People who run their own file servers change hard drives more often than any other part. They want to do it from the front of the rack, with the server running, without tools and without first screwing each drive into a carrier. They need a 4U rackmount server chassis with five trayless hot-swap bays, each lockable with a key.

They build the server themselves from standard parts: an ATX mainboard with seven card slots, an ATX supply, up to four more 3.5-inch drives fixed inside, and a slim optical drive. Some also use 5.25-inch devices. There must be room for six, of which the hot-swap bays may take up three. Power and reset buttons, two USB ports and status lamps belong on the front.

The chassis runs day and night in a clean room, on rails or a shelf, and is drawn out by its handles. It is a middle-priced product, and 3,000 are needed a year.

| Target | Value |
|---|---|
| Rack | EIA-310, 4U: 482.6 mm wide, slots 465.1 mm apart and 101.6 mm above each other |
| Depth behind / in front of the posts | at most 500 / 55 mm |
| Empty mass | at most 12 kg |
| Hot-swap drive | SFF-8301, 101.6 x 26.1 x 147 mm; SFF-8482 plug, 20 N to unplug |
| 5.25-inch device | 146 mm wide, 42.4 mm pitch |
| Hand force to open a bay and unplug | at most 25 N |
| Released drive, in front of its neighbours | at least 8 mm |
| Force holding a drive in its socket | at least 10 N |
| Height for a processor cooler above the mainboard | at least 140 mm |
| Card length | at least 250 mm |
| Heat carried away | 300 W at 15 K air rise |
| Pull on each handle | 250 N |

## Design

## What the numbers ask for

A bare drive has nothing to pull on, and its socket holds it with 20 N. The bay itself has to unplug the drive and push it out. The other loads are 250 N on each handle, a hand leaning on an open door, and 300 W of heat. At 15 K rise that heat needs 300 / (1.2 x 1005 x 15) = 0.017 m³/s, or 17 l/s.

## Fitting nine drives in front of an ATX board

| Choice | Alternative | Why it loses | Taken |
|---|---|---|---|
| Five drives in three 5.25-inch bays | Lying flat | 5 x 26.1 = 130.5 mm, but three bays give 127.2 | On edge, across the 146 mm width, at 28 mm pitch |
| Four fixed drives | A second row behind the hot-swap bays | 206 + 147 + 244 mm of board = 597 mm; the limit is 500 | A flat stack between the two 5.25-inch stacks |
| Drive cages | Riveted in | The hot-swap module overhangs a front corner of the board by 23 mm and would trap it | Three lift-out cages |
| Outer sheet | 1.5 mm | Adds 0.53 m² x 0.3 mm x 7.85 = 1.2 kg and uses up the mass allowance | 1.2 mm |

The cages are 148.6, 103.8 and 148.6 mm wide, 401 mm together, inside a body of 427.6 mm. They stand on a deck 31 mm above the floor, with the slim drive under it. Each cage's feet slide under hooks at the front and drop over barbs at the rear. A hanger on the front wall, with two rubber grommets, stops the cage from tipping off the barbs.

Floor and sides are one folded tub, which saves two long riveted corners. The cover's six pins slide 8 mm in bayonet slots, and two screws hold it.

## Pushing out a drive that has no handle

A spring behind each drive would have to beat 20 N, and would work against the socket for the drive's whole life. I use the door instead, through a lever that does nothing until the door opens.

- The door turns 95 degrees on a 3 mm axle. Its heel is an eccentric that meets the push rod at about 20 degrees and moves it 6.4 mm.
- The rod turns the ejector by about 40 degrees. Its 41 mm arm moves the drive 41 x sin 40° ≈ 26 mm.
- At first the rod carries 20 x 41 / 8.8 = 93 N. A free acetal rod of this section would buckle at about half that, so the lower rack's cheeks guide it on both sides.
- With the door open, the heel still has a lever of 4.8 mm. A drive pushed in can therefore lift the door.

Closing the door cams the drive to within 0.7 mm of home, and a leaf spring takes over. It is 0.3 x 17 mm, spans 44 mm and is squeezed 4 mm: 48 x 193,000 x 0.038 x 4 / 44³ ≈ 17 N.

Ribs leave each drive 0.5 mm of play sideways and 0.8 mm in height.

## Keeping the door shut

A pawl snaps behind a keeper on the upper rack. Its nose is level with its pin, so a pull on the door can't turn it. It has its own light spring, so it ducks under the keeper even while a thumb holds the latch plate. Pulling the plate presses the pawl down. The latch's arms then land on stops, and the same pull opens the door. A key turns a cam behind a rib of the door, which blocks the latch.

## Air from front to back

Air enters through the mesh covers, four columns of hexagonal vents and the gaps round the doors. One 80 mm fan draws through the module and another blows out at the rear. Each is rated at 73 CFM (34 l/s) in free air. The rear grille has 154 holes of 4.4 mm, 26 cm² in all. The fan's hub covers about 6 cm² of that, so 17 l/s passes at about 8.5 m/s.

## Materials and processes at 3,000 a year

| Pieces | Material | Process | What it asks of the shape |
|---|---|---|---|
| Tub, cover, inner walls, slot frame, supply plate, deck, slim tray, cages | Galvanised steel, 1.2 and 1.0 mm | Turret punch, press brake | Corner reliefs, drawn and tapped collars |
| Front panel, module shell, lid, shroud, slim blank | Steel DC01, powder coated | The same | Masked threads and countersinks, so that screws earth all but the blank, which snaps in |
| Hangers, slot covers, cams | Galvanised steel | Stamping dies | Rounded corners |
| Ears, mesh covers | Steel DC01, powder coated | Progressive dies; mesh flanges on the brake | Rounded ear corners |
| Racks, doors, latches, buttons | PC-ABS V0 | Moulding | Draft, even walls |
| Push rods, pawls | Acetal | Moulding | Flat parting; it slides without grease |
| Ejectors | PA6-GF30 V0 | Moulding, gated at the tip | Fibres run along the loaded arm |
| Light pipes | Clear PC | Moulding | Flat underside, so that it lies in one mould half |
| Locks, key | Zinc, chrome plated | Die casting | Cored holes |
| Handles | Aluminium 6063-T6 | Bent bar | Straight ends for tapping |
| Door faces | Aluminium 5052 | Blanked, anodised, bevelled | Flat strip |
| Axles; leaf springs | Stainless 301 | Cut wire; die | Chamfered ends; 8 mm bends |
| Latch and pawl springs | Spring steel | Coiled | Closed ends |
| Overlay | PC film | Steel-rule die | Round corners |
| Backplane, control board | FR4 | Etched, placed, soldered | Free room at screws |

Fans, sockets, switches, grommets, rivets, standoffs and screws are bought.

## Order of assembly

1. Stake the standoffs into the tub. Rivet in the rear wall with its slot frame and supply plate, then the front wall.
2. Screw on the front panel with its overlay, then fit the control board and slot covers.
3. Screw the slim tray under the deck. Slide the deck's tongues into the front wall and screw it to the floor.
4. Build latches into doors. Lay rods and ejectors in the lower rack, hang the doors and push in the axles.
5. Close the racks in the shell; add backplane, shroud and fan. Screw the module and the mesh covers into their cages.
6. Set in the cages and screw on the hangers. Add rear fan, cover switch, ears with handles, and cover.

## Check against the brief

| Target | Verdict |
|---|---|
| Rack | Met: 482.6 mm; slots 465.1 and 101.6 mm apart; 176 mm high |
| Depth | Met: 444 mm behind the posts, 49.5 mm in front over the handles |
| Mass | To be weighed; estimate 11 kg, of which tub and cover are 5 kg |
| Five drives, six 5.25-inch places | Met: cages 146.6 mm wide inside, 42.4 mm pitch; module in three, mesh covers over the other three |
| Hand force | To be tested: 93 x 4.5 / 72 ≈ 6 N at the latch's lower edge without friction, estimate 12 N with it |
| Released drive | Met: about 10 mm past the latches and locks, 9 with play |
| Holding force | To be tested; about 17 N |
| Cooler height | Met: 155 mm from board to cover; only the board's edges have less, 69 mm under the rear fan and 43 mm under the module's fan box |
| Card length | Met: 280 mm to the left cage; a 5.25-inch device longer than the cage takes some of it, and must end within 178 mm of the front, plugs included, to leave 250 mm |
| Heat | To be tested |
| Handle pull | Met: bar 250 x 136 / 4 / 180 mm³ = 47 MPa, yield about 170; ear root 25 MPa, yield about 140; 83 N on each ear screw |
| Middle price | Not costed; pieces and tools must be priced at 3,000 a year |
| Live swaps, locks | Met by hand and key, without tools or carriers; live plugging isn't shown: the backplane's circuit must be drawn and tested |
| Hand on an open door | Not shown: set its force, then work out door, axle and sill |
| Frequent swaps, day and night | Open: the buyer must give a number of swaps to test for wear |
| ATX parts, front controls | Met: nine standoffs, seven slots, supply seat; two buttons, two USB ports, four lamps |
| Rails | Ten M4 holes a side, to be checked against the chosen rails |

Weak spots:

- The rack screws lie behind the grips. With 38.5 mm of room they need a stubby or angled driver.
- The second rear fan seat is empty and its open grille can let air back in. A second fan or a blank must close it before release.
- The backplane has air windows behind the three middle bays only, so the outer drives will run warmer; the heat test must include them.
- A 25 N pull stresses the latch's arms to about 48 MPa, close to the resin's yield. They must be made thicker before release.
- Acetal rods and pawls have no V0 rating. I chose it for its low friction, but the buyer hasn't yet agreed; otherwise they need a V0 resin.
- The grommets isolate only the cages' tops; the feet stand on bare steel.
- The slim drive is reached only with the cages and deck out.

design.py (build123d, millimetres) builds the pieces and their assembly, and ends with product, the parts list, where each made piece names the folder of its shop programs. Its other words: bodies: what moves as one, the first standing still; joins: how the copies of a body hold; joints: a tree, each at 0 in the pose drawn; after: joints that move first; stops: copies that meet at the end of a range; followers: pushed along until they touch; springs: their two ends; cables: drawn only; order: each copy with the way it comes from, and how far; show: about six seconds of the product at work; comes_out: pulls right out; beside: lies by the product; pushed: stays until it is moved on; bends: pressed aside as the other moves; yearly: how many are made in a year; spec: the ratings, loads, sizes and flows of such a product; turn: leaves its place by turning; tools: tool points with their payload. Part 1 of 3:

FILE: design.py
"""4U rackmount server chassis with five trayless hot-swap bays."""
from math import cos, radians, sin, tan

from build123d import *


# Case
W, D, H = 430, 446, 176
T, TI, TS, TE = 1.2, 1.0, 0.8, 2.0  # sheet: outer case, inner frame, small covers, ears
SIDES = (-1, 1)
WALL, LINER = W / 2, W / 2 - T  # a side wall's outer and inner face
BACK, CEILING = D - T, H - T  # the rear wall's outer face, the cover's underside
CAP, SEAM = 7, 0.2  # the front panel's returns
CAP_TAB, CAP_TAB_Z = 18, (8, 156)  # its tabs behind the ears
JOGGLE, JOGGLE_Z, RIM = 1.8, (158.5, 165), 7  # the step under the cover's skirt is as long as the brake needs
SKIRT, LIP, SKIRT_Z = 11, 7, 169
COVER_PLAY = 0.3  # the cover slides between the ears
COVER_HALF = WALL - COVER_PLAY
HOOK_Y, HOOK_SLIDE, COVER_PIN = (62, 218, 378), 8, 3  # the cover's pins slide in bayonet slots
RAIL_HOLES = [(y, z) for y in (121, 216, 314, 398, 426) for z in (67.5, 89.5)]  # M4, for slide rails
SPARE_HOLES = [(259, 154), (297, 154), (383, 135), (425, 149), (378, 45), (420, 30)]
FRAME_Y, FRAME_TOP, FRAME_FLANGE, FRAME_SIDE = 5, 172.5, 19.5, 34  # front wall
REAR_FLANGE, REAR_TOP, REAR_FEET, REAR_FOOT = 14, 6.5, (-122.4, 14), 80

# Front
BAY_X, BAY_Z, BAY_W, BAY_H, BAY_PITCH = 128.5, 99, 146, 126, 42.4  # two stacks of three 5.25-inch bays
BAY_CUT = (149, 129)  # passes three 5.25-inch bezels of 148 x 42.3
SLIM_Z, SLIM_W, SLIM_H = 23.2, 129, 13  # slim optical drive, 128 x 12.7
TRAY_Y, BLANK_HALF, BLANK_STOP, BLANK_STOP_Y = 10, SLIM_W / 2 - 0.3, (4, 5, 13), 7.4
HEX, HEX_PITCH, VENT_Z, VENT_PITCH, VENT_ROWS = 4.1, 5.3, 115.6, 24.6, 16
FILTER_HOLES = [(s * 50, 100) for s in SIDES]
PAD_Z, PAD_W, PAD_H, PAD_R, PAD_T = 51, 101, 30, 2.5, 0.5  # overlay and its recess
USBS, USB_CUT = [(s * 30.3, 50.5) for s in SIDES], (15.2, 7.6)  # USB type A
KEYS, KEY, KEY_FLANGE, KEY_TRAVEL = [(s * 10, 56.6) for s in SIDES], 7.6, 9.6, 0.25
LAMPS, LAMP = [(x, 46) for x in (-15, -5, 5, 15)], 3
CONTROL_POST, CONTROL_Z, CONTROL_SIZE, CONTROL_T = 10, 49, (98, 32), 1.6
CONTROL_Y, CONTROL_HOLES = PAD_T + CONTROL_POST, [(s * 44, PAD_Z) for s in SIDES]
USB_HEADER, PANEL_HEADER, HEADER_H = (0, 38), (20.5, 38), 9  # in line with the tunnel under the fixed drives
MESH_Y, MESH_COLUMNS, MESH_PITCH, MESH_STEP, MESH_R = 0.4, 31, 5.2, 4.55, 0.5
MESH_LEG, MESH_FLANGE = 54, 8
EAR_SPAN, EAR_DEPTH, EAR_R, RACK_HOLES, RACK_SLOT = 482.6, 35, 4, (465.1, 101.6), (10, 7)  # EIA-310, 4U
HANDLE_X, HANDLE_SPAN, HANDLE_REACH, HANDLE_R, HANDLE_BAR, HANDLE_TAP = 228.5, 136, 43, 15, (17, 9, 4.4), 11

# Rear
FAN, FAN_T, FAN_HOLES, FAN_BORE, FAN_HUB = 80, 25, 71.5, 76.4, 35  # 80 mm fan
REAR_FANS, GRILLE = [(-14, 128.5), (66.5, 128.5)], 7  # holes along each side of a six-sided grille
REAR_HEX, REAR_PITCH, REAR_VENT = 4.4, 5.5, (-134, 151.5)
RECESS_Y = BACK - TI - 15  # inner face of the slot frame
RECESS_X, RECESS_Z = (-208, -56.7, 103), (12, 64, 124)  # the L-shaped opening
SHELF = RECESS_Z[2] + TI
LEDGE_TABS = (-196, -56, 83.5)
ATX_X, ATX_Y, ATX_Z = -191, RECESS_Y - 12.27, 18  # ATX datum hole, top of the standoffs
ATX_HOLES = [(ATX_X + x, ATX_Y - (y or (22.86 if x > 200 else 0))) for x in (0, 124.46, 281.94) for y in (0, 154.94, 227.33)]
IO_W, IO_H = 158.75, 44.45  # ATX I/O window
IO_X, IO_Z = ATX_X + 131.98 + IO_W / 2, ATX_Z - 2.24 + IO_H / 2
SLOT_PITCH, SLOT_W, SLOT_H, SLOT_Z = 20.32, 13, 96, 70  # PCIe brackets
SLOTS = [ATX_X - 2.5 + i * SLOT_PITCH for i in range(7)]
BRACKET_W, BRACKET_L, BRACKET_SCREW = 18.42, 120, (9.2, 6)
SLOT_RIB, SLOT_PANEL, TONGUE_LANCE, TONGUE_Y = (92, 2, 1), (88, 10.2, 0.5), (10, 7), RECESS_Y - TS - 0.2 - T / 2
PSU_X, PSU_Z, PSU_SIZE = 159, 78, (86, 140, 150)  # ATX supply, on edge
PSU_HOLES = [(PSU_X + x, PSU_Z + z) for x, z in ((-37, 69), (27, 69), (37, -45), (-37, -69))]
PSU_Y = BACK - 2 * TI
PSU_RESTS = [(PSU_X + s * 25, PSU_Y - 120) for s in SIDES]
SWITCH_Y, SWITCH_Z, SWITCH_POST = 245, 150, 8

# Drive cages
DECK_Z, DECK_END, DECK_HALF, DECK_FOOT, DECK_HOOK, DECK_BARB = 32, 148, 205, 12, (6, 11, 2.2), (4, 6, 10)
DECK_TONGUES, DECK_TONGUE = [s * x for s in SIDES for x in (79, 192)], 18
CAGE_Y, CAGE_TOP, CAGE_HALF, CAGE_FOOT = 20, 165, BAY_W / 2 + 0.3 + TI, 13
BAY_FLOORS = [BAY_Z + (i - 1.5) * BAY_PITCH for i in range(3)]
BAY_HOLES_Y, BAY_HOLES_Z = (48, 127), (10, 21.8)  # side holes of a 5.25-inch drive
DRIVE_W, DRIVE_L, DRIVE_H = 101.6, 147, 26.1  # SFF-8301
DRIVE_HOLES_Y, DRIVE_HOLES_Z, PLUG_OFF, PLUG_UP = (DRIVE_L - 28.5 - 101.6, DRIVE_L - 28.5), 6.35, 20.68, 3.5
STACK_Y, STACK_HALF, STACK_Z = 36, DRIVE_W / 2 + 0.1 + TI, (45.5, 75, 104.5, 134)
LEDGE, TUNNEL = (12, 4.5, 90), (29, 11)
LEDGES = [(STACK_Y + y, z + (LEDGE[1] - TI) / 2) for y in (35, 95) for z in STACK_Z]
HANGER_W, HANGER_Y, HANGER_STEP, HANGER_END = 81, 9, 26, 58
GROMMET_X, GROMMET_Y, GROMMET_FLANGE, CAGES = 30.5, 44, 2, (-BAY_X, 0, BAY_X)
BAY_FEET, STACK_FEET, BARB_Y = 66.5, 36, 135  # where the deck holds a cage's feet
DECK_HOOKS = [(s * BAY_X + k * BAY_FEET, CAGE_Y + 1.5) for s in SIDES for k in SIDES] + [(s * STACK_FEET, STACK_Y + 1.5) for s in SIDES]

# Hot-swap module, x from its own middle
PITCH, DRAFT = 28, 0.6
BAYS, DIVIDERS = [PITCH * (i - 2) for i in range(5)], [PITCH * (i - 2.5) for i in range(6)]
FLOOR, ROOF, RACK_HALF, UPPER_HALF, LID_Y = BAY_Z - BAY_H / 2 + TI, BAY_Z + BAY_H / 2 - TI, 70.9, 70.5, 3
DRIVE_Y, RUNNER, RACK_T, RACK_Y, SILL = 13.5, 54.7, 2, (15, 154), 40.4
GUIDE, GUIDE_RIB, CHANNEL, RAMP_Y, RAMP_Z = RUNNER + DRIVE_W + 0.8, 1.4, 4.5, 22, 51
AXLE, AXLE_L, DOOR_AXLE, EJECTOR_AXLE, DOOR_SWING = 3, BAY_W - 2 * TI - 1, (7, 48), (164.7, 50), 95
HEEL, HEEL_LEAD, HEEL_Y, HEEL_HUB = 5.4, 68, 1.2, 3.2  # an eccentric; it stays far from dead centre, so that a drive pushed in lifts the open door
HEEL_CENTRE = (DOOR_AXLE[0] - HEEL * sin(radians(HEEL_LEAD)), DOOR_AXLE[1] - HEEL * cos(radians(HEEL_LEAD)))
ROD_Y, ROD_NOSE, ROD_TOP, ROD_TRAVEL, PADDLES, PADDLE_L = (8.4, 157.1), 44.7, 49.5, 6.7, (19, 136), 7  # a rod's paddles meet the rack's partitions
LEVER_T, LEVER_HUB, LONG_ARM, SHORT_ARM, EJECTOR_SWING, THROW = 4, 4.1, (-2.1, 41), (-5, -8.8), 41, 25
DOOR_W, DOOR_WALL, DOOR_BACK, FACE_T, FACE_BEVEL, FACE_Z, SCOOP_Z = 25.5, 1.8, 11, 0.8, 0.6, (48, 104.5), (119, 124)
PUSHER_Y, PUSHER_Z, SHOULDER_Z, SHOULDER_R = DRIVE_Y - 0.7, (69, 128), 57, 15.5  # the door's side walls cam the drive home
DOOR_RIBS, DOOR_RIB, BRIDGE_Z = (-8.2, -4.8, 4.8, 8.2), 1.5, 150.3
LATCH_Y, LATCH_Z, LATCH_PIVOT, (LATCH_PIN, LATCH_PIN_L), LATCH_SWING = (-1.5, 1), (119.5, 159.5), (4, 157.3), (2, 25), 22
KEEPER_Y, NOSE_Y, NOSE_W, NOSE_TOP, NOSE_RAMP, PAWL_SWING = (7.7, 9.9), 10.2, 8, 158.5, 35, 18
ARM_Z, ARM_END, ARM_WALL, ARM_R, KNUCKLE, DOOR_TOP = (154.1, 156.9), 13.1, 2.5, 1.2, 2.3, 160
LATCH_STOP = LATCH_PIVOT[1] - (LATCH_PIVOT[1] - ARM_Z[0] - 0.1) * cos(radians(LATCH_SWING)) - (ARM_END - LATCH_PIVOT[0]) * sin(radians(LATCH_SWING))
COIL_X, COIL_Y, COIL_Z, COIL_D, COIL_WIRE, COIL_FREE = -9, 10, 140, 3.6, 0.6, 18.2
COIL_L = ARM_Z[0] + 0.1 - COIL_Z
PAWL_COIL_Z, PAWL_COIL_D, PAWL_COIL_WIRE, PAWL_COIL_L, PAWL_COIL_FREE = 152.6, 2.8, 0.3, 7, 9.5
LOCK_Z, LOCK_HEAD, LOCK_SHANK, LOCK_SQUARE, LOCK_SEAT, LOCK_BOSS, CAM_Y, CAM_T = 140.5, 7.6, 6, 4, 1.2, 6.5, 7.2, 2
LOCK_WINDOW, LOCK_LUG, LOCK_RIB = ((-6.3, 6.3), (LOCK_Z - 11.5, LOCK_Z + 7)), 3, (6.4, 8)
LEAF_T, LEAF_W, LEAF_R, LEAF_Z, LEAF_SCREW, LEAF_SQUEEZE = 0.3, 17, 8, (68.5, 77, 99, 121, 124.5), 72.5, 4
LEAF_Y = DOOR_AXLE[0] + DOOR_WALL
PIPE_X, PIPE_W, PIPE_H = -7, 3, 2.2
PLANE_Y, PLANE_T, PLANE_SIZE = 169.5, 2.0, (BAY_W - 1, 125)  # backplane
PLANE_LOW, PLANE_HIGH = [(x, 44) for x in DIVIDERS[1:5]], [(x, 155) for x in (-64, -35, 35, 64)]
PLANE_WINDOWS, PLANE_WINDOW = [(x - 5, z) for x in BAYS[1:4] for z in (88, 128)], (14, 33)
SOCKETS = [(x + DRIVE_H / 2 - PLUG_UP, RUNNER + DRIVE_W / 2 + PLUG_OFF) for x in BAYS]  # SFF-8482
HOSTS, INLETS, FAN_HEADER = [(x, 46) for x in BAYS], [(-60, 131.5), (54, 131.5)], (-60, 75)  # sockets on its rear
SHROUD_HALF, SHROUD_END, CAGE_FAN_Z = 44, 206, 107
RACK_BOSSES, ROOF_BOSSES = [(s * 42, y) for s in SIDES for y in (40, 120)], [(x, 164.3) for x in (-55, -18.5, 18.5, 55)]
LUG_Y = (14, 22)

X, Y, Z = Vector(1, 0, 0), Vector(0, 1, 0), Vector(0, 0, 1)
CUT, ON = Mode.SUBTRACT, (Align.CENTER, Align.CENTER, Align.MIN)
UNDER = (Align.CENTER, Align.CENTER, Align.MAX)


def seat(x, y, z, way):
    """Where a fastener's head lies, z out of the work."""
    return Plane((x, y, z), z_dir=way).location


def square(x, z, side):
    return [(x + i * side / 2, z + k * side / 2) for i in SIDES for k in SIDES]


# Fasteners
SIDE_RIVETS = [seat(s * WALL, 27, H / 2 + k * 27.5, s * X) for s in SIDES for k in SIDES]
FRONT_RIVETS = SIDE_RIVETS + [seat(x, 14, 0, -Z) for x in (-180, -60, 60, 180)]
REAR_RIVETS = [seat(s * WALL, BACK - 8, z, s * X) for s in SIDES for z in (19, 81, 142)] + [seat(x, BACK - 8, 0, -Z) for x in REAR_FEET]
STACK_RIVETS = [seat(STACK_HALF - 7, y, DECK_Z, -Z) for y in (55, 135)]
FRAME_RIVETS = [seat(x, BACK, z, Y) for x, z in [(-196, 130), (-134, 130), (-73, 130), (-6.5, 70), (83.5, 70)] + [(x, 6) for x in LEDGE_TABS]]
DECK_SCREWS = [seat(x, DECK_END + 6.5, 0, -Z) for x in (-190, -60, 60, 190)]
TRAY_SCREWS = [seat(s * 72, y, DECK_Z, Z) for s in SIDES for y in (38, 122)]
PANEL_SCREWS = [seat(s * WALL, 12.5, H / 2 + k * 37.5, s * X) for s in SIDES for k in SIDES]
EAR_SCREWS = [seat(s * (WALL + TE), 27, H / 2 + k * 55, s * X) for s in SIDES for k in (-1, 0, 1)]
HANDLE_SCREWS = [seat(s * HANDLE_X, TE, H / 2 + k * HANDLE_SPAN / 2, Y) for s in SIDES for k in SIDES]
COVER_SCREWS = [seat(s * COVER_HALF, 400, SKIRT_Z, s * X) for s in SIDES]
COVER_PINS = [seat(s * COVER_HALF, y, SKIRT_Z, s * X) for s in SIDES for y in HOOK_Y]
PLATE_SCREWS = [seat(x, BACK, z, Y) for x, z in ((207, 159), (116.5, 159), (207, 21.5), (111, 21.5))]
PLATE_SPARES = [seat(x, BACK, 133, Y) for x in (207, 110)]
FAN_SEATS = [seat(x, BACK, z, Y) for fan in REAR_FANS for x, z in square(*fan, FAN_HOLES)]
SLOT_SCREWS = [seat(x + BRACKET_SCREW[0], RECESS_Y + BRACKET_SCREW[1], SHELF + TS, Z) for x in SLOTS]
SWITCH_POSTS = [seat(-WALL, SWITCH_Y + s * 6, SWITCH_Z, X) for s in SIDES]
HANGER_SCREWS = [seat(s * 25.5, 14, FRAME_TOP + TI, Z) for s in SIDES]
CAGE_SCREWS = [seat(s * GROMMET_X, GROMMET_Y, CAGE_TOP, Z) for s in SIDES]
MESH_SCREWS = [seat(s * CAGE_HALF, BAY_HOLES_Y[0], floor + z, s * X) for floor in BAY_FLOORS for z in BAY_HOLES_Z for s in SIDES]
MODULE_SCREWS = [seat(s * CAGE_HALF, y, z, s * X) for s in SIDES for y in BAY_HOLES_Y for z in (BAY_FLOORS[0] + BAY_HOLES_Z[0], BAY_FLOORS[2] + BAY_HOLES_Z[1])]
DRIVE_SCREWS = [seat(s * STACK_HALF, STACK_Y + y, z + DRIVE_HOLES_Z, s * X) for z in STACK_Z for s in SIDES for y in DRIVE_HOLES_Y]
LID_SCREWS = [seat(s * BAY_W / 2, y, 151.5, s * X) for s in SIDES for y in (35, 150)]
RACK_SCREWS = [seat(x, y, FLOOR - TI, -Z) for x, y in RACK_BOSSES]
ROOF_SCREWS = [seat(x, y, ROOF + TI, Z) for x, y in ROOF_BOSSES]
SHROUD_SCREWS = [seat(x, PLANE_Y + PLANE_T + TI, z, Y) for x, z in PLANE_LOW[1:3] + PLANE_HIGH[1:3]]
PLANE_SCREWS = [seat(x, PLANE_Y + PLANE_T, z, Y) for x, z in PLANE_LOW[::3] + PLANE_HIGH[::3]]
CAGE_FAN_SCREWS = [seat(x, SHROUD_END, z, Y) for x, z in square(0, CAGE_FAN_Z, FAN_HOLES)]
FLAT_HEADS, SINK = {2: 4, 3: 5.4, 3.2: 5.4, 3.5: 5.8, 4: 7.6, 5: 6.8}, tan(radians(30))  # low countersunk heads, 120 degrees


# Features that the pieces share
def front(y):
    """A sketch plane in x and z that faces the front."""
    return Plane.XZ.offset(-y)


def side(x):
    return Plane.YZ.offset(x)


def level(z):
    return Plane.XY.offset(z)


def fold(plane, points, t, length, r=None):
    """Bent sheet: its thickness lies to the left of the points, its inner radius is r."""
    r, p = r or t, [Vector(*q) for q in points]
    left = [Z.cross(b - a).normalized() for a, b in zip(p, p[1:])]
    back = [q + (m + n) * t / (1 + m.dot(n)) for q, m, n in zip(p, left[:1] + left, left + left[-1:])]
    with BuildSketch(plane) as section:
        Polygon(*p, *back[::-1], align=None)
        for a, b, m, n in zip(p[1:], back[1:], left, left[1:]):
            for corner, radius in zip((a, b), (r + t, r) if m.cross(n).Z > 0 else (r, r + t)):
                fillet(section.vertices().sort_by_distance(corner)[0], radius)
    extrude(section.sketch, amount=length, dir=plane.z_dir)


def pad(plane, u, v, height, taper=0, mode=Mode.ADD):
    """A rectangle from u[0], v[0] to u[1], v[1], extruded."""
    with BuildSketch(plane) as outline:
        with Locations((sum(u) / 2, sum(v) / 2)):
            Rectangle(abs(u[1] - u[0]), abs(v[1] - v[0]))
    extrude(outline.sketch, amount=height, taper=taper, mode=mode)


def prism(plane, points, height, taper=0, mode=Mode.ADD):
    with BuildSketch(plane) as outline:
        Polygon(*points, align=None)
    extrude(outline.sketch, amount=abs(height), dir=plane.z_dir * (1 if height > 0 else -1), taper=taper, mode=mode)


def about(middle, size):
    return middle - size / 2, middle + size / 2


def pierce(seats, d, depth=5):
    with Locations(*seats):
        Cylinder(d / 2, depth, align=UNDER, mode=CUT)


def countersink(seats, d):
    head, hole = FLAT_HEADS[d] / 2, d / 2 + (0.05 if d == 3.2 else 0.15)
    pierce(seats, 2 * hole, 2.5)
    with Locations(*seats):
        Cone(hole, head, (head - hole) * SINK, align=UNDER, mode=CUT)


def collar(seats, d, t, below):
    """A drawn and tapped collar in sheet that starts so far below the seats."""
    with Locations(*[s * Pos(0, 0, -below - t) for s in seats]):
        Cylinder((d + t) / 2, t, align=UNDER)
    pierce(seats, d, below + 2 * t)


def emboss(plane, length, width, height, r, t):
    """A flat-topped form with walls at 45 degrees; it rises from the plane along its normal."""
    for drop, mode in ((0, Mode.ADD), (t, CUT)):
        with BuildSketch(plane.offset(-drop)) as foot:
            if length == width:
                Circle(r + height)
            else:
                RectangleRounded(length + 2 * height, width + 2 * height, r + height)
        extrude(foot.sketch, amount=height, taper=45, mode=mode)


def lance(at, w, length, rise, t):
    """A tab cut on three sides. at: the middle of its opening, halfway through the sheet; the root lies at -y, and the tab turns up toward z."""
    with Locations(at):
        Box(w, length, t, mode=CUT)
    with Locations(at * Pos(0, -length / 2, 0) * Rot(rise, 0, 0) * Pos(0, (length - t * tan(radians(rise / 2)) / 2) / 2, 0)):
        Box(w, length + t * tan(radians(rise / 2)) / 2, t)
    if rise == 90:  # an upright tab is turned over a radius
        fillet(edges().sort_by_distance((at * Pos(0, -(length + t) / 2, t / 2)).position)[0], t / 2)


def honeycomb(pitch, across, lines, step=None):
    """Staggered lines of holes about 0, 0; every other line has one hole less."""
    step = step or pitch * sin(radians(60))
    return [((i - (across - 1 - k % 2) / 2) * pitch, (k - (lines - 1) / 2) * step) for k in range(lines) for i in range(across - k % 2)]


def grille(x, z):
    return [(x + (i - (2 * GRILLE - 1 - abs(k)) / 2) * REAR_PITCH, z + k * REAR_PITCH * sin(radians(60))) for k in range(-GRILLE, GRILLE + 1) for i in range(2 * GRILLE - abs(k))]


def perforate(plane, points, size, rotation):
    with BuildPart() as punch:
        with BuildSketch():
            RegularPolygon(size / 2, 6, major_radius=False, rotation=rotation)
        extrude(amount=2 * T, both=True)
    with Locations(*[plane.location * Pos(*p) for p in points]):
        add(punch.part, mode=CUT)


# The case
def make_tub():
    step = WALL - JOGGLE
    wall = [(WALL, 0), (WALL, JOGGLE_Z[0]), (step, JOGGLE_Z[1]), (step, CEILING), (step - RIM, CEILING)]
    with BuildPart() as tub:
        fold(front(BACK), [(-x, z) for x, z in wall[::-1]] + wall, T, BACK - CAP - SEAM)
        pad(side(-WALL), (0, CAP_TAB + SEAM), (CAP_TAB_Z[0] - SEAM, CAP_TAB_Z[1] + SEAM), W, mode=CUT)
        pad(front(BACK), (-WALL, WALL), (CEILING - 4, H), 2, mode=CUT)  # clears the bend of the cover's lip
        low, high = about(SKIRT_Z, COVER_PIN + 0.4)
        for y in HOOK_Y:  # bayonet slots for the cover's pins
            prism(side(-WALL), [(y - 2, low), (y + HOOK_SLIDE + 3, low), (y + HOOK_SLIDE + 3, H), (y + HOOK_SLIDE - 3, H), (y + HOOK_SLIDE - 3, high), (y - 2, high)], W, mode=CUT)
        for x in SLOTS:  # lances that hold the cards' tongues
            lance(Pos(x, TONGUE_Y + TONGUE_LANCE[1] / 2, T / 2), *TONGUE_LANCE, 90, T)
        for x, y in PSU_RESTS:  # the supply's front end stands on these
            emboss(Plane((x, y, T)), 10, 10, PSU_Z - PSU_SIZE[2] / 2 - T, 5, T)
        countersink(FRONT_RIVETS + REAR_RIVETS, 3.2)
        countersink(DECK_SCREWS, 3)
        countersink([seat(x, y, 0, -Z) for x, y in ATX_HOLES], 3.5)
        collar([seat(s * WALL, y, z, s * X) for s in SIDES for y, z in RAIL_HOLES], 4, T, 0)
        collar(COVER_SCREWS, 3, T, JOGGLE - COVER_PLAY)
        pierce([seat(s * WALL, y, z, s * X) for s in SIDES for y, z in SPARE_HOLES] + EAR_SCREWS, 4.5)
        pierce([s * Pos(0, 0, T) for s in SWITCH_POSTS], 4.2)
    return tub.part

def make_cover():
    x, start, end = COVER_HALF, CAP + SEAM, D - 2 * T - 0.6
    with BuildPart() as cover:
        fold(front(end), [(x, H - SKIRT), (x, H), (-x, H), (-x, H - SKIRT)], T, end - start)
        fold(side(3 - x), [(D, H - LIP), (D, H), (D - 10, H)], T, 2 * x - 6)
        countersink(COVER_SCREWS, 3)
        countersink(COVER_PINS, 2)
    return cover.part


def make_front_panel():
    half, z = WALL - 2 * T, (2 * T, H - 2 * T)
    with BuildPart() as panel:
        fold(side(-half), [(CAP, H), (0, H), (0, 0), (CAP, 0)], T, 2 * half)
        fold(level(z[0]), [(-WALL, CAP), (-WALL, 0), (WALL, 0), (WALL, CAP)], T, z[1] - z[0])
        for s in SIDES:
            pad(side(s * WALL), (CAP, CAP_TAB), CAP_TAB_Z, -s * T)
        countersink(PANEL_SCREWS, 3)
        emboss(Plane((0, T, PAD_Z), X, Y), PAD_W, PAD_H, PAD_T, PAD_R, T)
        with BuildSketch(front(0)):
            with Locations(*[(s * BAY_X, BAY_Z) for s in SIDES]):
                Rectangle(*BAY_CUT)
            with Locations((0, SLIM_Z)):
                Rectangle(SLIM_W, SLIM_H)
            with Locations(*USBS):
                Rectangle(*USB_CUT)
            with Locations(*KEYS):
                RectangleRounded(KEY + 0.8, KEY + 0.8, 1.2)
            with Locations(*LAMPS):
                Circle(LAMP / 2 + 0.2)
            with Locations(*CONTROL_HOLES):
                Circle(2.1)
            with Locations(*FILTER_HOLES):
                Circle(1.5)
        extrude(amount=-2 * T, mode=CUT)
        perforate(front(0), [((i - 1.5) * VENT_PITCH + v, VENT_Z + u) for i in range(4) for u, v in honeycomb(HEX_PITCH, VENT_ROWS, 3)], HEX, 0)
    return panel.part


def make_front_wall():
    half, tall = LINER - 8, (T + 3, JOGGLE_Z[0] - 2)
    with BuildPart() as wall:
        fold(side(-half), [(FRAME_FLANGE, FRAME_TOP), (FRAME_Y, FRAME_TOP), (FRAME_Y, T), (FRAME_FLANGE, T)], TI, 2 * half)
        fold(level(tall[0]), [(-LINER, FRAME_SIDE), (-LINER, FRAME_Y), (LINER, FRAME_Y), (LINER, FRAME_SIDE)], TI, tall[1] - tall[0])
        with BuildSketch(front(FRAME_Y)):  # openings behind the front panel
            with Locations(*[(s * BAY_X, BAY_Z) for s in SIDES]):
                Rectangle(BAY_CUT[0] + 1, BAY_CUT[1] + 1)
            with Locations(*[(x, DECK_Z - TI + 0.7) for x in DECK_TONGUES]):
                Rectangle(DECK_TONGUE + 1, 1.4)
            with Locations((0, SLIM_Z)):
                Rectangle(SLIM_W + 2, SLIM_H + 2)
            with Locations((0, PAD_Z)):
                Rectangle(PAD_W - 3, PAD_H - 4)
            with Locations((0, VENT_Z)):  # seat for an optional 80 mm fan
                Circle(FAN_BORE / 2)
                with GridLocations(FAN_HOLES, FAN_HOLES, 2, 2):
                    Circle(2.25)
        extrude(amount=-TI, mode=CUT)
        with BuildSketch(level(FRAME_TOP)):
            with Locations(*[(s * 72, FRAME_FLANGE) for s in SIDES]):
                Circle(3)
        extrude(amount=-TI, mode=CUT)
        pierce(FRONT_RIVETS, 3.3)
        collar(PANEL_SCREWS, 3, TI, T)
        collar(EAR_SCREWS, 4, TI, TE + T)
        collar([Pos(x, 0, 0) * s for x in CAGES for s in HANGER_SCREWS], 3, TI, TI)
    return wall.part


def make_rear_wall():
    (x0, x1, x2), (z0, z1, z2), tall = RECESS_X, RECESS_Z, (T + 3, JOGGLE_Z[0] - 2)
    half, inner = LINER - RIM - 2, BACK - REAR_FLANGE
    with BuildPart() as wall:
        pad(front(BACK), (-LINER + 2.6, LINER - 2.6), (T + SEAM, CEILING - 2.6), TI)
        fold(level(tall[0]), [(LINER, inner), (LINER, BACK), (-LINER, BACK), (-LINER, inner)], TI, tall[1] - tall[0])
        fold(side(-half), [(BACK, CEILING - 8), (BACK, CEILING), (BACK - REAR_TOP, CEILING)], TI, 2 * half)
        for x in REAR_FEET:
            pad(front(BACK), about(x, REAR_FOOT + 5), (0, T + 2.6), TI, mode=CUT)
            fold(side(x - REAR_FOOT / 2), [(inner, T), (BACK, T), (BACK, 8)], TI, REAR_FOOT)
        with BuildSketch(front(BACK)) as openings:
            Polygon((x0, z0), (x2, z0), (x2, z1), (x1, z1), (x1, z2), (x0, z2), align=None)
            fillet(openings.vertices().filter_by(lambda v: abs(v.X - x1) > 1), 2.5)
            with Locations((PSU_X, 0)):
                Rectangle(PSU_SIZE[0] + 1, PSU_Z + PSU_SIZE[2] / 2 + 1.5, align=(Align.CENTER, Align.MIN))
        extrude(amount=TI, mode=CUT)
        pad(front(BACK), (x1, x1 + 2.6), (z1, z2), TI, mode=CUT)
        fold(level(z1), [(x1 + 5, BACK), (x1, BACK), (x1, RECESS_Y + TI + SEAM)], TI, z2 - z1 - 1.5)  # closes the step of the recess
        pierce(REAR_RIVETS, 3.3)
        pierce(PLATE_SPARES, 4)
        countersink(FRAME_RIVETS, 3.2)
        countersink(PLATE_SCREWS, 3)
        countersink(FAN_SEATS, 5)
        vent = [(REAR_VENT[0] + u, REAR_VENT[1] + v) for u, v in honeycomb(REAR_PITCH, 25, 7)]
        perforate(front(BACK), vent + grille(*REAR_FANS[0]) + grille(*REAR_FANS[1]), REAR_HEX, 30)
    return wall.part


def make_slot_frame():  # the recess with card slots and I/O window, folded and not drawn
    (x0, x1, x2), (z0, z1, z2), y0, y1 = RECESS_X, RECESS_Z, RECESS_Y, BACK - TI
    g, step = TI + 0.6, x1 + TI / 2  # corner relief; the edge that the rear wall's flap meets
    with BuildPart() as frame:
        prism(front(y0), [(x0 + g, z0 + g), (x2 - g, z0 + g), (x2 - g, z1 - g), (step, z1 - g), (step, z2 - g), (x0 + g, z2 - g)], -TI)
        fold(side(x0 + g), [(y1 - TI, SHELF + 9), (y1 - TI, SHELF), (y0, SHELF), (y0, z2 - 5)], TI, step - x0 - g)
        fold(side(x0 + g), [(y0, z0 + 5), (y0, z0 - TI), (y1 - TI, z0 - TI), (y1 - TI, T + 3)], TI, x2 - x0 - 2 * g)
        fold(side(step + 1.5), [(y1 - TI, z1 + 10), (y1 - TI, z1 + TI), (y0, z1 + TI), (y0, z1 - 5)], TI, x2 - step - 1.5 - g)
        for x in LEDGE_TABS:
            pad(front(y1), about(x, 18), (T + SEAM, T + 3), TI)
        fold(level(z0 + g), [(x0 - TI, y1 - SEAM), (x0 - TI, y0), (x0 + 5, y0)], TI, z2 - z0 - 2 * g)
        fold(level(z0 + g), [(x2 - 5, y0), (x2 + TI, y0), (x2 + TI, y1 - SEAM)], TI, z1 - z0 - 2 * g)
        with BuildSketch(front(y0)):
            with Locations((IO_X, IO_Z)):
                Rectangle(IO_W, IO_H)
            with Locations(*[(x, SLOT_Z) for x in SLOTS]):
                Rectangle(SLOT_W, SLOT_H)
        extrude(amount=-TI, mode=CUT)
        for x in SLOTS[1:]:
            emboss(Plane((x - SLOT_PITCH / 2, y0 + TI, SLOT_Z), Z, Y), *SLOT_RIB, 0.9, TI)
        pierce(FRAME_RIVETS, 3.3)
        collar(SLOT_SCREWS, 3, TI, TS)
    return frame.part


def make_slot_cover():
    """A PCIe bracket; the origin lies where its back and the underside of its tab meet."""
    half, (sx, sy), z = BRACKET_W / 2, BRACKET_SCREW, SLOT_Z - SHELF
    with BuildPart() as cover:
        with BuildSketch(front(0)) as blade:
            Polygon((-5.1, -BRACKET_L), (5.1, -BRACKET_L), (5.1, -116), (half, -112), (half, -3), (-half, -3), (-half, -112), (-5.1, -116), align=None)
            fillet(blade.vertices().group_by(Axis.Y)[0], 1.5)
        extrude(amount=TS)
        fold(side(-6.4), [(-TS, -5), (-TS, TS), (2, TS)][::-1], TS, half + 6.4)
        with BuildSketch(level(0)) as tab:
            with Locations((3.2, 6.3)):
                Rectangle(19.2, 8.7)
            fillet(tab.vertices().group_by(Axis.Y)[-1], 1.5)
            with Locations((sx, sy)):
                Circle(2, mode=CUT)
        extrude(amount=TS)
        emboss(Plane((0, 0, z), Z, Y), *SLOT_PANEL, 1, TS)
        with BuildSketch(front(1)):
            with Locations(*[(u + REAR_PITCH / 4, z + v) for u, v in honeycomb(REAR_PITCH, 3, 17)]):
                RegularPolygon(REAR_HEX / 2, 6, major_radius=False, rotation=30)
            with Locations((0, z)):
                Rectangle(1.5 * REAR_PITCH, SLOT_H, mode=Mode.INTERSECT)
        extrude(amount=2, mode=CUT)
    return cover.part


def make_supply_plate():
    x, lug, (low, high), z = 40.5, 32, (6.5, 141.5), PSU_HOLES[2][1]
    with BuildPart() as plate:
        pad(front(BACK - TI), about(PSU_X, 104.6), (1.5, 165.5), TI)
        with BuildSketch(front(BACK - TI)) as window:  # with lugs for two of the supply's screws
            with Locations((PSU_X, 0)):
                Polygon((-x, 14), (-lug, 14), (-lug, low), (x, low), (x, z - 5), (lug, z - 5), (lug, z + 5), (x, z + 5), (x, high), (-x, high), align=None)
            fillet(window.vertices(), 2.5)
            with Locations(*PSU_HOLES):
                Circle(2)
        extrude(amount=TI, mode=CUT)
        collar(PLATE_SCREWS, 3, TI, TI)
        pierce(PLATE_SPARES, 4)
    return plate.part


def make_ear():
    """The right ear; turned over, it is the left one."""
    with BuildPart() as ear:
        fold(level(0), [(WALL, EAR_DEPTH), (WALL, 0), (EAR_SPAN / 2, 0)], TE, H)
        fillet(ear.edges().filter_by(Axis.Y).group_by(Axis.X)[-1] + ear.edges().filter_by(Axis.X).group_by(Axis.Y)[-1], EAR_R)
        with BuildSketch(front(0)):
            with Locations(*[(RACK_HOLES[0] / 2, H / 2 + s * RACK_HOLES[1] / 2) for s in SIDES]):
                SlotOverall(*RACK_SLOT)
        extrude(amount=-TE, mode=CUT)
        countersink(EAR_SCREWS[3:] + HANDLE_SCREWS[2:], 4)
    return ear.part


def make_handle():
    half = HANDLE_SPAN / 2
    with BuildPart() as handle:
        with BuildLine(Plane.YZ):
            FilletPolyline((0, -half), (-HANDLE_REACH, -half), (-HANDLE_REACH, half), (0, half), radius=HANDLE_R)
        with BuildSketch(front(0)):
            with Locations((0, -half)):
                RectangleRounded(*HANDLE_BAR)  # flat oval bar
        sweep()
        pierce([seat(0, 0, s * half, Y) for s in SIDES], 4, HANDLE_TAP)
        pierce([seat(0, 0, s * half, Y) for s in SIDES], 3.3, HANDLE_TAP + 1.5)
    return handle.part


def make_mesh_cover():
    """Blanks one 5.25-inch bay; the pattern runs round the bends of its two stiffening flanges, and on from one cover to the next."""
    half, top, back = BAY_W / 2, (BAY_PITCH - SEAM) / 2, MESH_Y + MESH_FLANGE
    edge, g = top - MESH_R - TS, MESH_R + TS + 0.3  # where a flange's bend begins; corner relief
    holes = [(v, u + MESH_PITCH / 4) for u, v in honeycomb(MESH_PITCH, 10, MESH_COLUMNS, MESH_STEP)]
    rim = [(x, edge if z > 0 else -edge) for x, z in holes if abs(abs(z) - edge) < 1]
    with BuildPart() as mesh:
        fold(level(g - top), [(-half, MESH_LEG), (-half, MESH_Y), (half, MESH_Y), (half, MESH_LEG)], TS, 2 * (top - g), MESH_R)
        fold(side(g - half), [(back, top), (MESH_Y, top), (MESH_Y, -top), (back, -top)], TS, 2 * (half - g), MESH_R)
        collar([Pos(0, 0, -BAY_Z) * s for s in MESH_SCREWS[4:8]], 3, TS, CAGE_HALF - half)
        perforate(front(MESH_Y), [(x, z) for x, z in holes if abs(z) < edge - 1] + rim, HEX, 0)
        with Locations(*[(x, MESH_Y, z + (1 if z > 0 else -1)) for x, z in rim]):
            Box(HEX / cos(radians(30)), 4 * T, 2, mode=CUT)
    return mesh.part


def make_deck():  # the shelf on which the three cages stand; it is unscrewed and lifted out to reach the slim tray
    y0, (w, length, h) = FRAME_Y + TI + 0.3, DECK_HOOK
    with BuildPart() as deck:
        fold(side(-DECK_HALF), [(DECK_END + DECK_FOOT, T + TI), (DECK_END, T + TI), (DECK_END, DECK_Z), (y0, DECK_Z)], TI, 2 * DECK_HALF)
        for x in DECK_TONGUES:  # they lie in slots of the front wall
            pad(level(DECK_Z), about(x, DECK_TONGUE), (T + 1, y0), -TI)
        with BuildSketch(front(DECK_END)):  # for the slim drive's lead
            with Locations((0, 19)):
                RectangleRounded(100, 14, 4)
        extrude(amount=TI, mode=CUT)
        for x, y in DECK_HOOKS:  # each foot of a cage slides under a hook at the front, and drops over a barb at the rear
            root, tip = y - length / 2, y + length / 2 - 0.4 * h
            pad(level(DECK_Z), about(x, w), about(y, length), -TI, mode=CUT)
            prism(side(x - w / 2), [(root - 0.2, DECK_Z), (root - 0.2, DECK_Z - TI), (root + 0.2, DECK_Z - TI), (root + h + 0.2, DECK_Z + h - TI),
                                    (tip, DECK_Z + h - TI), (tip, DECK_Z + h), (root + h - 0.2, DECK_Z + h)], w)
            lance(Pos(x, BARB_Y, DECK_Z - TI / 2) * Rot(0, 0, 180), *DECK_BARB, TI)
        collar(DECK_SCREWS, 3, TI, T)
        countersink(TRAY_SCREWS, 3)
    return deck.part


def make_slim_tray():  # a slim optical drive is screwed into it on the bench
    x, z, top = SLIM_W / 2 - SEAM + TI, SLIM_Z - SLIM_H / 2 - TI, DECK_Z - 2 * TI
    with BuildPart() as tray:
        fold(front(130), [(-x - 12, top), (-x, top), (-x, z), (x, z), (x, top), (x + 12, top)], TI, 130 - TRAY_Y)
        collar(TRAY_SCREWS, 3, TI, TI)
        pierce([seat(s * x, 28, SLIM_Z, s * X) for s in SIDES], 3.6)
        pierce([seat(s * x, y, SLIM_Z, s * X) for s in SIDES for y in (50, 110)], 2.4)
    return tray.part


def make_slim_blank():
    half, tall, (w, length, rise) = BLANK_HALF, SLIM_H - 0.6, BLANK_STOP
    with BuildPart() as blank:
        fold(level(-tall / 2), [(-half, 34), (-half, 0), (half, 0), (half, 34)], TS, tall)
        for s in SIDES:  # dimples click into the tray and lances butt on its edge
            emboss(Plane((s * half, 28, 0), Y, s * X), 2, 2, 0.6, 1, TS)
            pad(side(s * half), about(BLANK_STOP_Y, length), about(0, w), -s * TS, mode=CUT)
            with Locations(Pos(s * (half - TS / 2), BLANK_STOP_Y - length / 2, 0) * Rot(0, 0, -s * rise) * Pos(0, length / 2 - 0.05, 0)):
                Box(TS, length + 0.1, w)
    return blank.part


def barb_windows(x):
    for s in SIDES:
        pad(level(DECK_Z), about(s * x, DECK_BARB[0] + 1), about(BARB_Y + 0.7, DECK_BARB[1] + 2), TI, mode=CUT)


def make_bay_cage():
    """Three 5.25-inch bays."""
    x = CAGE_HALF
    with BuildPart() as cage:
        fold(front(DECK_END), [(x - CAGE_FOOT, DECK_Z), (x, DECK_Z), (x, CAGE_TOP), (-x, CAGE_TOP), (-x, DECK_Z), (CAGE_FOOT - x, DECK_Z)], TI, DECK_END - CAGE_Y)
        countersink([seat(s * x, y, floor + z, s * X) for s in SIDES for y in BAY_HOLES_Y for floor in BAY_FLOORS for z in BAY_HOLES_Z], 3)
        collar(CAGE_SCREWS, 3, TI, 0)
        barb_windows(BAY_FEET)
    return cage.part


def drive_wall(s, *foot):
    """One side of the cage for four fixed 3.5-inch drives, with its foot, a ledge under each drive and the lug for the hanger."""
    x, end = s * STACK_HALF, STACK_Y + 18
    fold(front(DECK_END), [*foot, (x, foot[-1][1]), (x, CAGE_TOP - 2.6)][::s], TI, DECK_END - STACK_Y)
    fold(front(end), [(x, CAGE_TOP - 8), (x, CAGE_TOP), (s * (GROMMET_X - 8), CAGE_TOP)][::s], TI, end - STACK_Y)
    pad(side(x), (DECK_END, STACK_Y + DRIVE_HOLES_Y[1] + 6.5), (STACK_Z[0], STACK_Z[-1] + 2 * DRIVE_HOLES_Z), -s * TI)  # reaches the rear screws
    for y, z in LEDGES:
        lance(Plane((x - s * TI / 2, y, z), -s * Y, -s * X).location, *LEDGE, TI)
    countersink([at for at in DRIVE_SCREWS if at.position.X * s > 0], 3.5)
    collar([CAGE_SCREWS[s > 0]], 3, TI, 0)


def make_drive_cage():
    x, z = TUNNEL[0], DECK_Z + TUNNEL[1]  # its floor bridges the front panel's leads, which stay on the deck
    with BuildPart() as cage:
        drive_wall(-1, (STACK_HALF, DECK_Z), (x, DECK_Z), (x, z), (-x, z), (-x, DECK_Z))
        countersink(STACK_RIVETS, 3.2)
        barb_windows(STACK_FEET)
    return cage.part


def make_drive_cage_side():  # riveted on the cage's floor
    with BuildPart() as wall:
        drive_wall(1, (STACK_HALF - 12, DECK_Z + TI))
        pierce(STACK_RIVETS, 3.3)
    return wall.part


def make_hanger():
    z = CAGE_TOP + GROMMET_FLANGE
    with BuildPart() as hanger:
        fold(side(-HANGER_W / 2), [(HANGER_Y, FRAME_TOP), (HANGER_STEP, FRAME_TOP), (HANGER_STEP, z), (HANGER_END, z), (HANGER_END, z + 5)], TI, HANGER_W)
        fillet(hanger.edges().filter_by(Axis.Z).group_by(Axis.Y)[0], 2)
        with BuildSketch(level(z)):  # keyholes for the grommets
            for s in SIDES:
                with Locations((s * (GROMMET_X - 15), GROMMET_Y)):
                    Circle(7.75)
                with Locations((s * (GROMMET_X - 7.5), GROMMET_Y)):
                    Rectangle(15, 7)
                with Locations((s * GROMMET_X, GROMMET_Y)):
                    Circle(5)
        extrude(amount=TI, mode=CUT)
        countersink(HANGER_SCREWS, 3)
    return hanger.part


def make_overlay():
    with BuildPart() as overlay:
        with BuildSketch(front(PAD_T)):
            with Locations((0, PAD_Z)):
                RectangleRounded(PAD_W - 0.4, PAD_H - 0.4, PAD_R)
            with Locations(*USBS):
                RectangleRounded(*USB_CUT, 0.5, mode=CUT)
            with Locations(*KEYS):
                RectangleRounded(KEY + 0.8, KEY + 0.8, 1.2, mode=CUT)
            with Locations(*LAMPS):
                Circle(LAMP / 2 + 0.1, mode=CUT)
        extrude(amount=PAD_T)
    return overlay.part

def make_button():
    """Pressed on the stem of its switch; z = 0 is the stem's top."""
    with BuildPart() as button:
        with BuildSketch(level(-1.2)):
            RectangleRounded(KEY, KEY, 0.8)
        extrude(amount=2.6)
        chamfer(button.edges().group_by(Axis.Z)[-1], 0.3)
        with BuildSketch(level(-1.2)):  # a flange behind the panel keeps it in
            RectangleRounded(KEY_FLANGE, KEY_FLANGE, 1)
        extrude(amount=-1.2)
        Cylinder(1.73, 2.4, align=UNDER, mode=CUT)
    return button.part


def make_control_board():  # stands with its part side to the front
    with BuildPart() as board:
        with BuildSketch():
            RectangleRounded(*CONTROL_SIZE, 2)
            with Locations(*[(x, z - CONTROL_Z) for x, z in CONTROL_HOLES]):
                Circle(1.6, mode=CUT)
        extrude(amount=CONTROL_T)
    return board.part


# The hot-swap module
def make_shell():
    x, z = BAY_W / 2, FLOOR - TI
    with BuildPart() as shell:
        fold(front(PLANE_Y - SEAM), [(-x, ROOF + TI), (-x, z), (x, z), (x, ROOF + TI)], TI, PLANE_Y - SEAM)
        for u, top in PLANE_LOW:  # tabs for the backplane
            pad(level(z), about(u, 14), (PLANE_Y - 2.6, PLANE_Y), TI, mode=CUT)
            fold(side(u - 4.5), [(PLANE_Y - 6, z), (PLANE_Y, z), (PLANE_Y, top + 4.5)], TI, 9)
        pad(side(-x), (LUG_Y[0] - SEAM, LUG_Y[1] + SEAM), (GUIDE, H), BAY_W, mode=CUT)
        collar([seat(u, PLANE_Y, v, Y) for u, v in PLANE_LOW], 3, TI, 0)
        collar(MODULE_SCREWS, 3, TI, CAGE_HALF - x)
        countersink(LID_SCREWS + RACK_SCREWS, 3)
    return shell.part


def make_lid():
    x, z = BAY_W / 2 - TI - SEAM, ROOF + TI
    with BuildPart() as lid:
        pad(level(ROOF), (2.6 - x, x - 2.6), (LID_Y, PLANE_Y - 2.6), TI)
        fold(front(158), [(x, z - 15), (x, z), (-x, z), (-x, z - 15)], TI, 130)
        fold(side(2.6 - x), [(PLANE_Y, z - 12), (PLANE_Y, z), (PLANE_Y - 8, z)], TI, 2 * x - 5.2)
        collar(LID_SCREWS, 3, TI, TI + SEAM)
        collar([seat(u, PLANE_Y, v, Y) for u, v in PLANE_HIGH], 3, TI, 0)
        countersink(ROOF_SCREWS, 3)
    return lid.part


def make_shroud():  # holds the fan behind the backplane
    y, (low, high), x = PLANE_Y + PLANE_T, about(CAGE_FAN_Z, 2 * SHROUD_HALF), SHROUD_HALF
    with BuildPart() as shroud:
        fold(side(2.6 - x), [(y + TI, low - 7), (y + TI, low), (SHROUD_END, low), (SHROUD_END, high), (y + TI, high), (y + TI, ROOF)], TI, 2 * x - 5.2)
        fold(level(low + 2.6), [(x, y + 1.5), (x, SHROUD_END), (-x, SHROUD_END), (-x, y + 1.5)], TI, 2 * x - 5.2)
        for u, z in PLANE_LOW[1:3]:  # straps down between the host sockets
            pad(front(y), about(u, 9), (z - 4.5, low - 7), -TI)
        pad(side(-x), (y, y + 14), about(FAN_HEADER[1], 8), TI, mode=CUT)  # for the fan's leads
        pad(side(-x), (y, y + 3), (SOCKETS[0][1] + 4, high), TI, mode=CUT)  # clears the first bay's capacitors
        pierce(SHROUD_SCREWS, 3.4)
        countersink(CAGE_FAN_SCREWS, 5)
        perforate(front(SHROUD_END), grille(0, CAGE_FAN_Z), REAR_HEX, 30)
    return shroud.part


def guide_ribs(z, height, half):
    """The ribs between the drives, pointed for a lead-in."""
    for x in DIVIDERS:
        a, b = max(x - GUIDE_RIB / 2, -half), min(x + GUIDE_RIB / 2, half)
        prism(level(z), [(a + 0.4, RAMP_Y), (b - 0.4, RAMP_Y), (b, RAMP_Y + 1), (b, RACK_Y[1]), (a, RACK_Y[1]), (a, RAMP_Y + 1)], height, DRAFT)


def lamp_windows():  # they point up, and are open to the floor for the core
    for x in BAYS:
        prism(front(0), [(x + PIPE_X - 2.2, FLOOR), (x + PIPE_X + 2.2, FLOOR), (x + PIPE_X, FLOOR + PIPE_H + 0.3)], -4, mode=CUT)


RACK_FACE = [(RACK_Y[0] - 0.2, FLOOR), (RACK_Y[0], RAMP_Z), (RAMP_Y, RUNNER)]  # its ramp lifts a drive on to the runner


def make_lower_rack():  # guides drives, rods and light pipes
    (y0, y1), half, under, deep, way, stop = RACK_Y, RACK_HALF - 1.5, RUNNER - RACK_T, RUNNER - FLOOR, ROD_TOP + 0.3, PADDLES[0] + ROD_TRAVEL
    with BuildPart() as rack:
        pad(level(RUNNER), (-RACK_HALF, RACK_HALF), (RAMP_Y, y1), -RACK_T)
        prism(side(-half), [*RACK_FACE[::-1], (y0 + 1.5, FLOOR), (y0 + 1.7, way), (RAMP_Y + 0.5, under)], 2 * half)
        pad(level(RUNNER), (-half, half), (PADDLES[1] - 1.6, PADDLES[1]), -deep, DRAFT)
        for x in BAYS:  # ways for the rod and the light pipe
            pad(level(FLOOR), about(x, CHANNEL + 0.2), (y0 - 1, y0 + 3), way - FLOOR, DRAFT, CUT)
            pad(level(under), about(x, 1.4), (y0 + 1, stop + 0.5), way - under)
            pad(level(FLOOR), about(x, CHANNEL + 0.2), (PADDLES[1] - 3, PADDLES[1] + 1), 7.4, DRAFT, CUT)
            pad(level(FLOOR), about(x + PIPE_X, PIPE_W + 0.4), (y0 - 1, y1), PIPE_H + 0.2, mode=CUT)
        pad(level(under), (-half, half), (stop, stop + 1.4), -8.6, DRAFT)
        for x in [x + s * (CHANNEL / 2 + 0.8) for x in BAYS for s in SIDES]:  # cheeks that guide the rods and carry the ejectors' axle
            pad(level(RUNNER), about(x, 1.6), (y0 + 0.5, PLANE_Y - 0.5), -deep, DRAFT)
        for s in SIDES:
            pad(level(RUNNER), (s * (RACK_HALF - 0.7), s * (RACK_HALF - 2.4)), (y0 + 0.5, y1), -deep, DRAFT)
        prism(side(-RACK_HALF), [*RACK_FACE[1:], (y0, RUNNER)], 2 * RACK_HALF, mode=CUT)
        for x in DIVIDERS:  # posts that carry the doors' axle
            pad(level(FLOOR), (max(x - 1.05, -RACK_HALF), min(x + 1.05, RACK_HALF)), (2, y0 + 0.6), under - FLOOR, DRAFT)
        prism(side(-RACK_HALF), [(1, ROD_TOP), (6, under), (1, under)], 2 * RACK_HALF, mode=CUT)
        pad(level(FLOOR), (-RACK_HALF, RACK_HALF), (0, 4), SILL - FLOOR, DRAFT)
        for x in BAYS:  # room for the door's heel
            pad(level(SILL), about(x, CHANNEL), (HEEL_Y - 0.2, 5), -1.7, mode=CUT)
        lamp_windows()
        pierce([seat(BAY_W / 2, *at, X) for at in (DOOR_AXLE, EJECTOR_AXLE)], AXLE + 0.2, BAY_W)
        with Locations(*[(x, y, FLOOR) for x, y in RACK_BOSSES]):
            Cone(2.9, 3.1, under - FLOOR, align=ON)
            Cone(1.25, 1.1, 14, align=ON, mode=CUT)
        guide_ribs(RUNNER, 3, RACK_HALF)
    return rack.part


def make_upper_rack():  # guides the drives and keeps the latches
    top = GUIDE + RACK_T
    with BuildPart() as rack:
        pad(level(top), (-UPPER_HALF, UPPER_HALF), (KEEPER_Y[0], PLANE_Y - 2.2), -RACK_T)
        pad(level(GUIDE), (-BAY_W / 2 + 0.1, BAY_W / 2 - 0.1), LUG_Y, RACK_T)
        pad(level(top), (-UPPER_HALF, UPPER_HALF), (KEEPER_Y[0], KEEPER_Y[0] + RACK_T), ROOF - top)
        for x in DIVIDERS[1:5]:
            pad(level(top), about(x, GUIDE_RIB), (KEEPER_Y[0], RACK_Y[1]), ROOF - top)
        prism(side(-UPPER_HALF), [(KEEPER_Y[0], GUIDE), (KEEPER_Y[0] + 1.5, GUIDE), (KEEPER_Y[0], GUIDE + 1.5 * tan(radians(NOSE_RAMP)))], 2 * UPPER_HALF, mode=CUT)
        for x in BAYS:  # the pawl's nose rises behind the keeper
            pad(level(GUIDE), about(x, NOSE_W + 2), (KEEPER_Y[1], KEEPER_Y[1] + 4.5), RACK_T, mode=CUT)
        guide_ribs(GUIDE, -3, UPPER_HALF)
        with Locations(*[(x, y, top) for x, y in ROOF_BOSSES]):
            Cylinder(3, ROOF - top, align=ON)
            Cone(2.85, 3, 7, align=UNDER)
            Cylinder(1.2, 20, mode=CUT)
    return rack.part


def door_front(inset):
    """The door's front line, or the line so far behind it: round foot, face, finger scoop, latch seat."""
    (y, z), face, seat_y = DOOR_AXLE, FACE_T + inset, LATCH_Y[1] + 0.1 + inset
    r = y - face
    foot, top, deep = (y - r * sin(radians(2)), z - r * cos(radians(2))), (face, FACE_Z[1] - 0.4 * inset), (y + inset, SCOOP_Z[0])
    Line((y, foot[1] - 0.005), foot)
    RadiusArc(foot, (face, z), r)
    Line((face, z), top)
    RadiusArc(top, deep, -20 - inset)
    Polyline(deep, (y + inset, SCOOP_Z[1] + 0.8 * inset), (seat_y, SCOOP_Z[1] + 1.5 + 0.8 * inset), (seat_y, LATCH_PIVOT[1] - 0.5))
    return (y, foot[1] - 0.005), (seat_y, LATCH_PIVOT[1] - 0.5)


def drafted_slab(y, width, mode):
    """Trims to a width at the depth y, with draft to the front and to the rear."""
    lean = 20 * tan(radians(DRAFT))
    half = [(width / 2 - lean, y - 20), (width / 2, y), (width / 2 - lean, y + 20)]
    prism(level(0), half + [(-u, v) for u, v in half[::-1]], H, mode=mode)


def make_door_hollow():
    inner = DOOR_W - 2 * DOOR_WALL
    with BuildPart() as hollow:
        with BuildSketch(side(-DOOR_W)):
            with BuildLine():
                foot, top = door_front(DOOR_WALL)
                Polyline(top, (top[0], H), (20, H), (20, foot[1] - 0.3), foot)
            make_face()
            with Locations((0, LATCH_STOP + 0.4)):
                Rectangle(10, 20, align=Align.MIN)
        extrude(amount=2 * DOOR_W)
        pad(front(0), about(0, NOSE_W), (BRIDGE_Z, H), -10)  # room for the pawl's spring
        drafted_slab(20, inner + 0.4, Mode.INTERSECT)
        for s in SIDES:  # thicker walls beside the scoop
            pad(front(0), (s * (inner / 2 - DOOR_WALL), s * DOOR_W), (FACE_Z[1], PUSHER_Z[1]), -20, DRAFT, CUT)
    return hollow.part


def heel_gap():
    """The door's foot is cut away behind the heel, where the rod passes."""
    pad(front(HEEL_CENTRE[0]), about(0, CHANNEL + 1.2), (HEEL_CENTRE[1] - HEEL, ROD_NOSE - 0.5), -10, mode=CUT)


def pocket_core(mode):
    """Hollows the block in front of the latch spring."""
    pad(front(LATCH_Y[1]), about(COIL_X - 0.2, 3.2), (COIL_Z, LATCH_STOP - 1.5), LATCH_Y[1] - DOOR_AXLE[0] + 0.3, 1, mode)
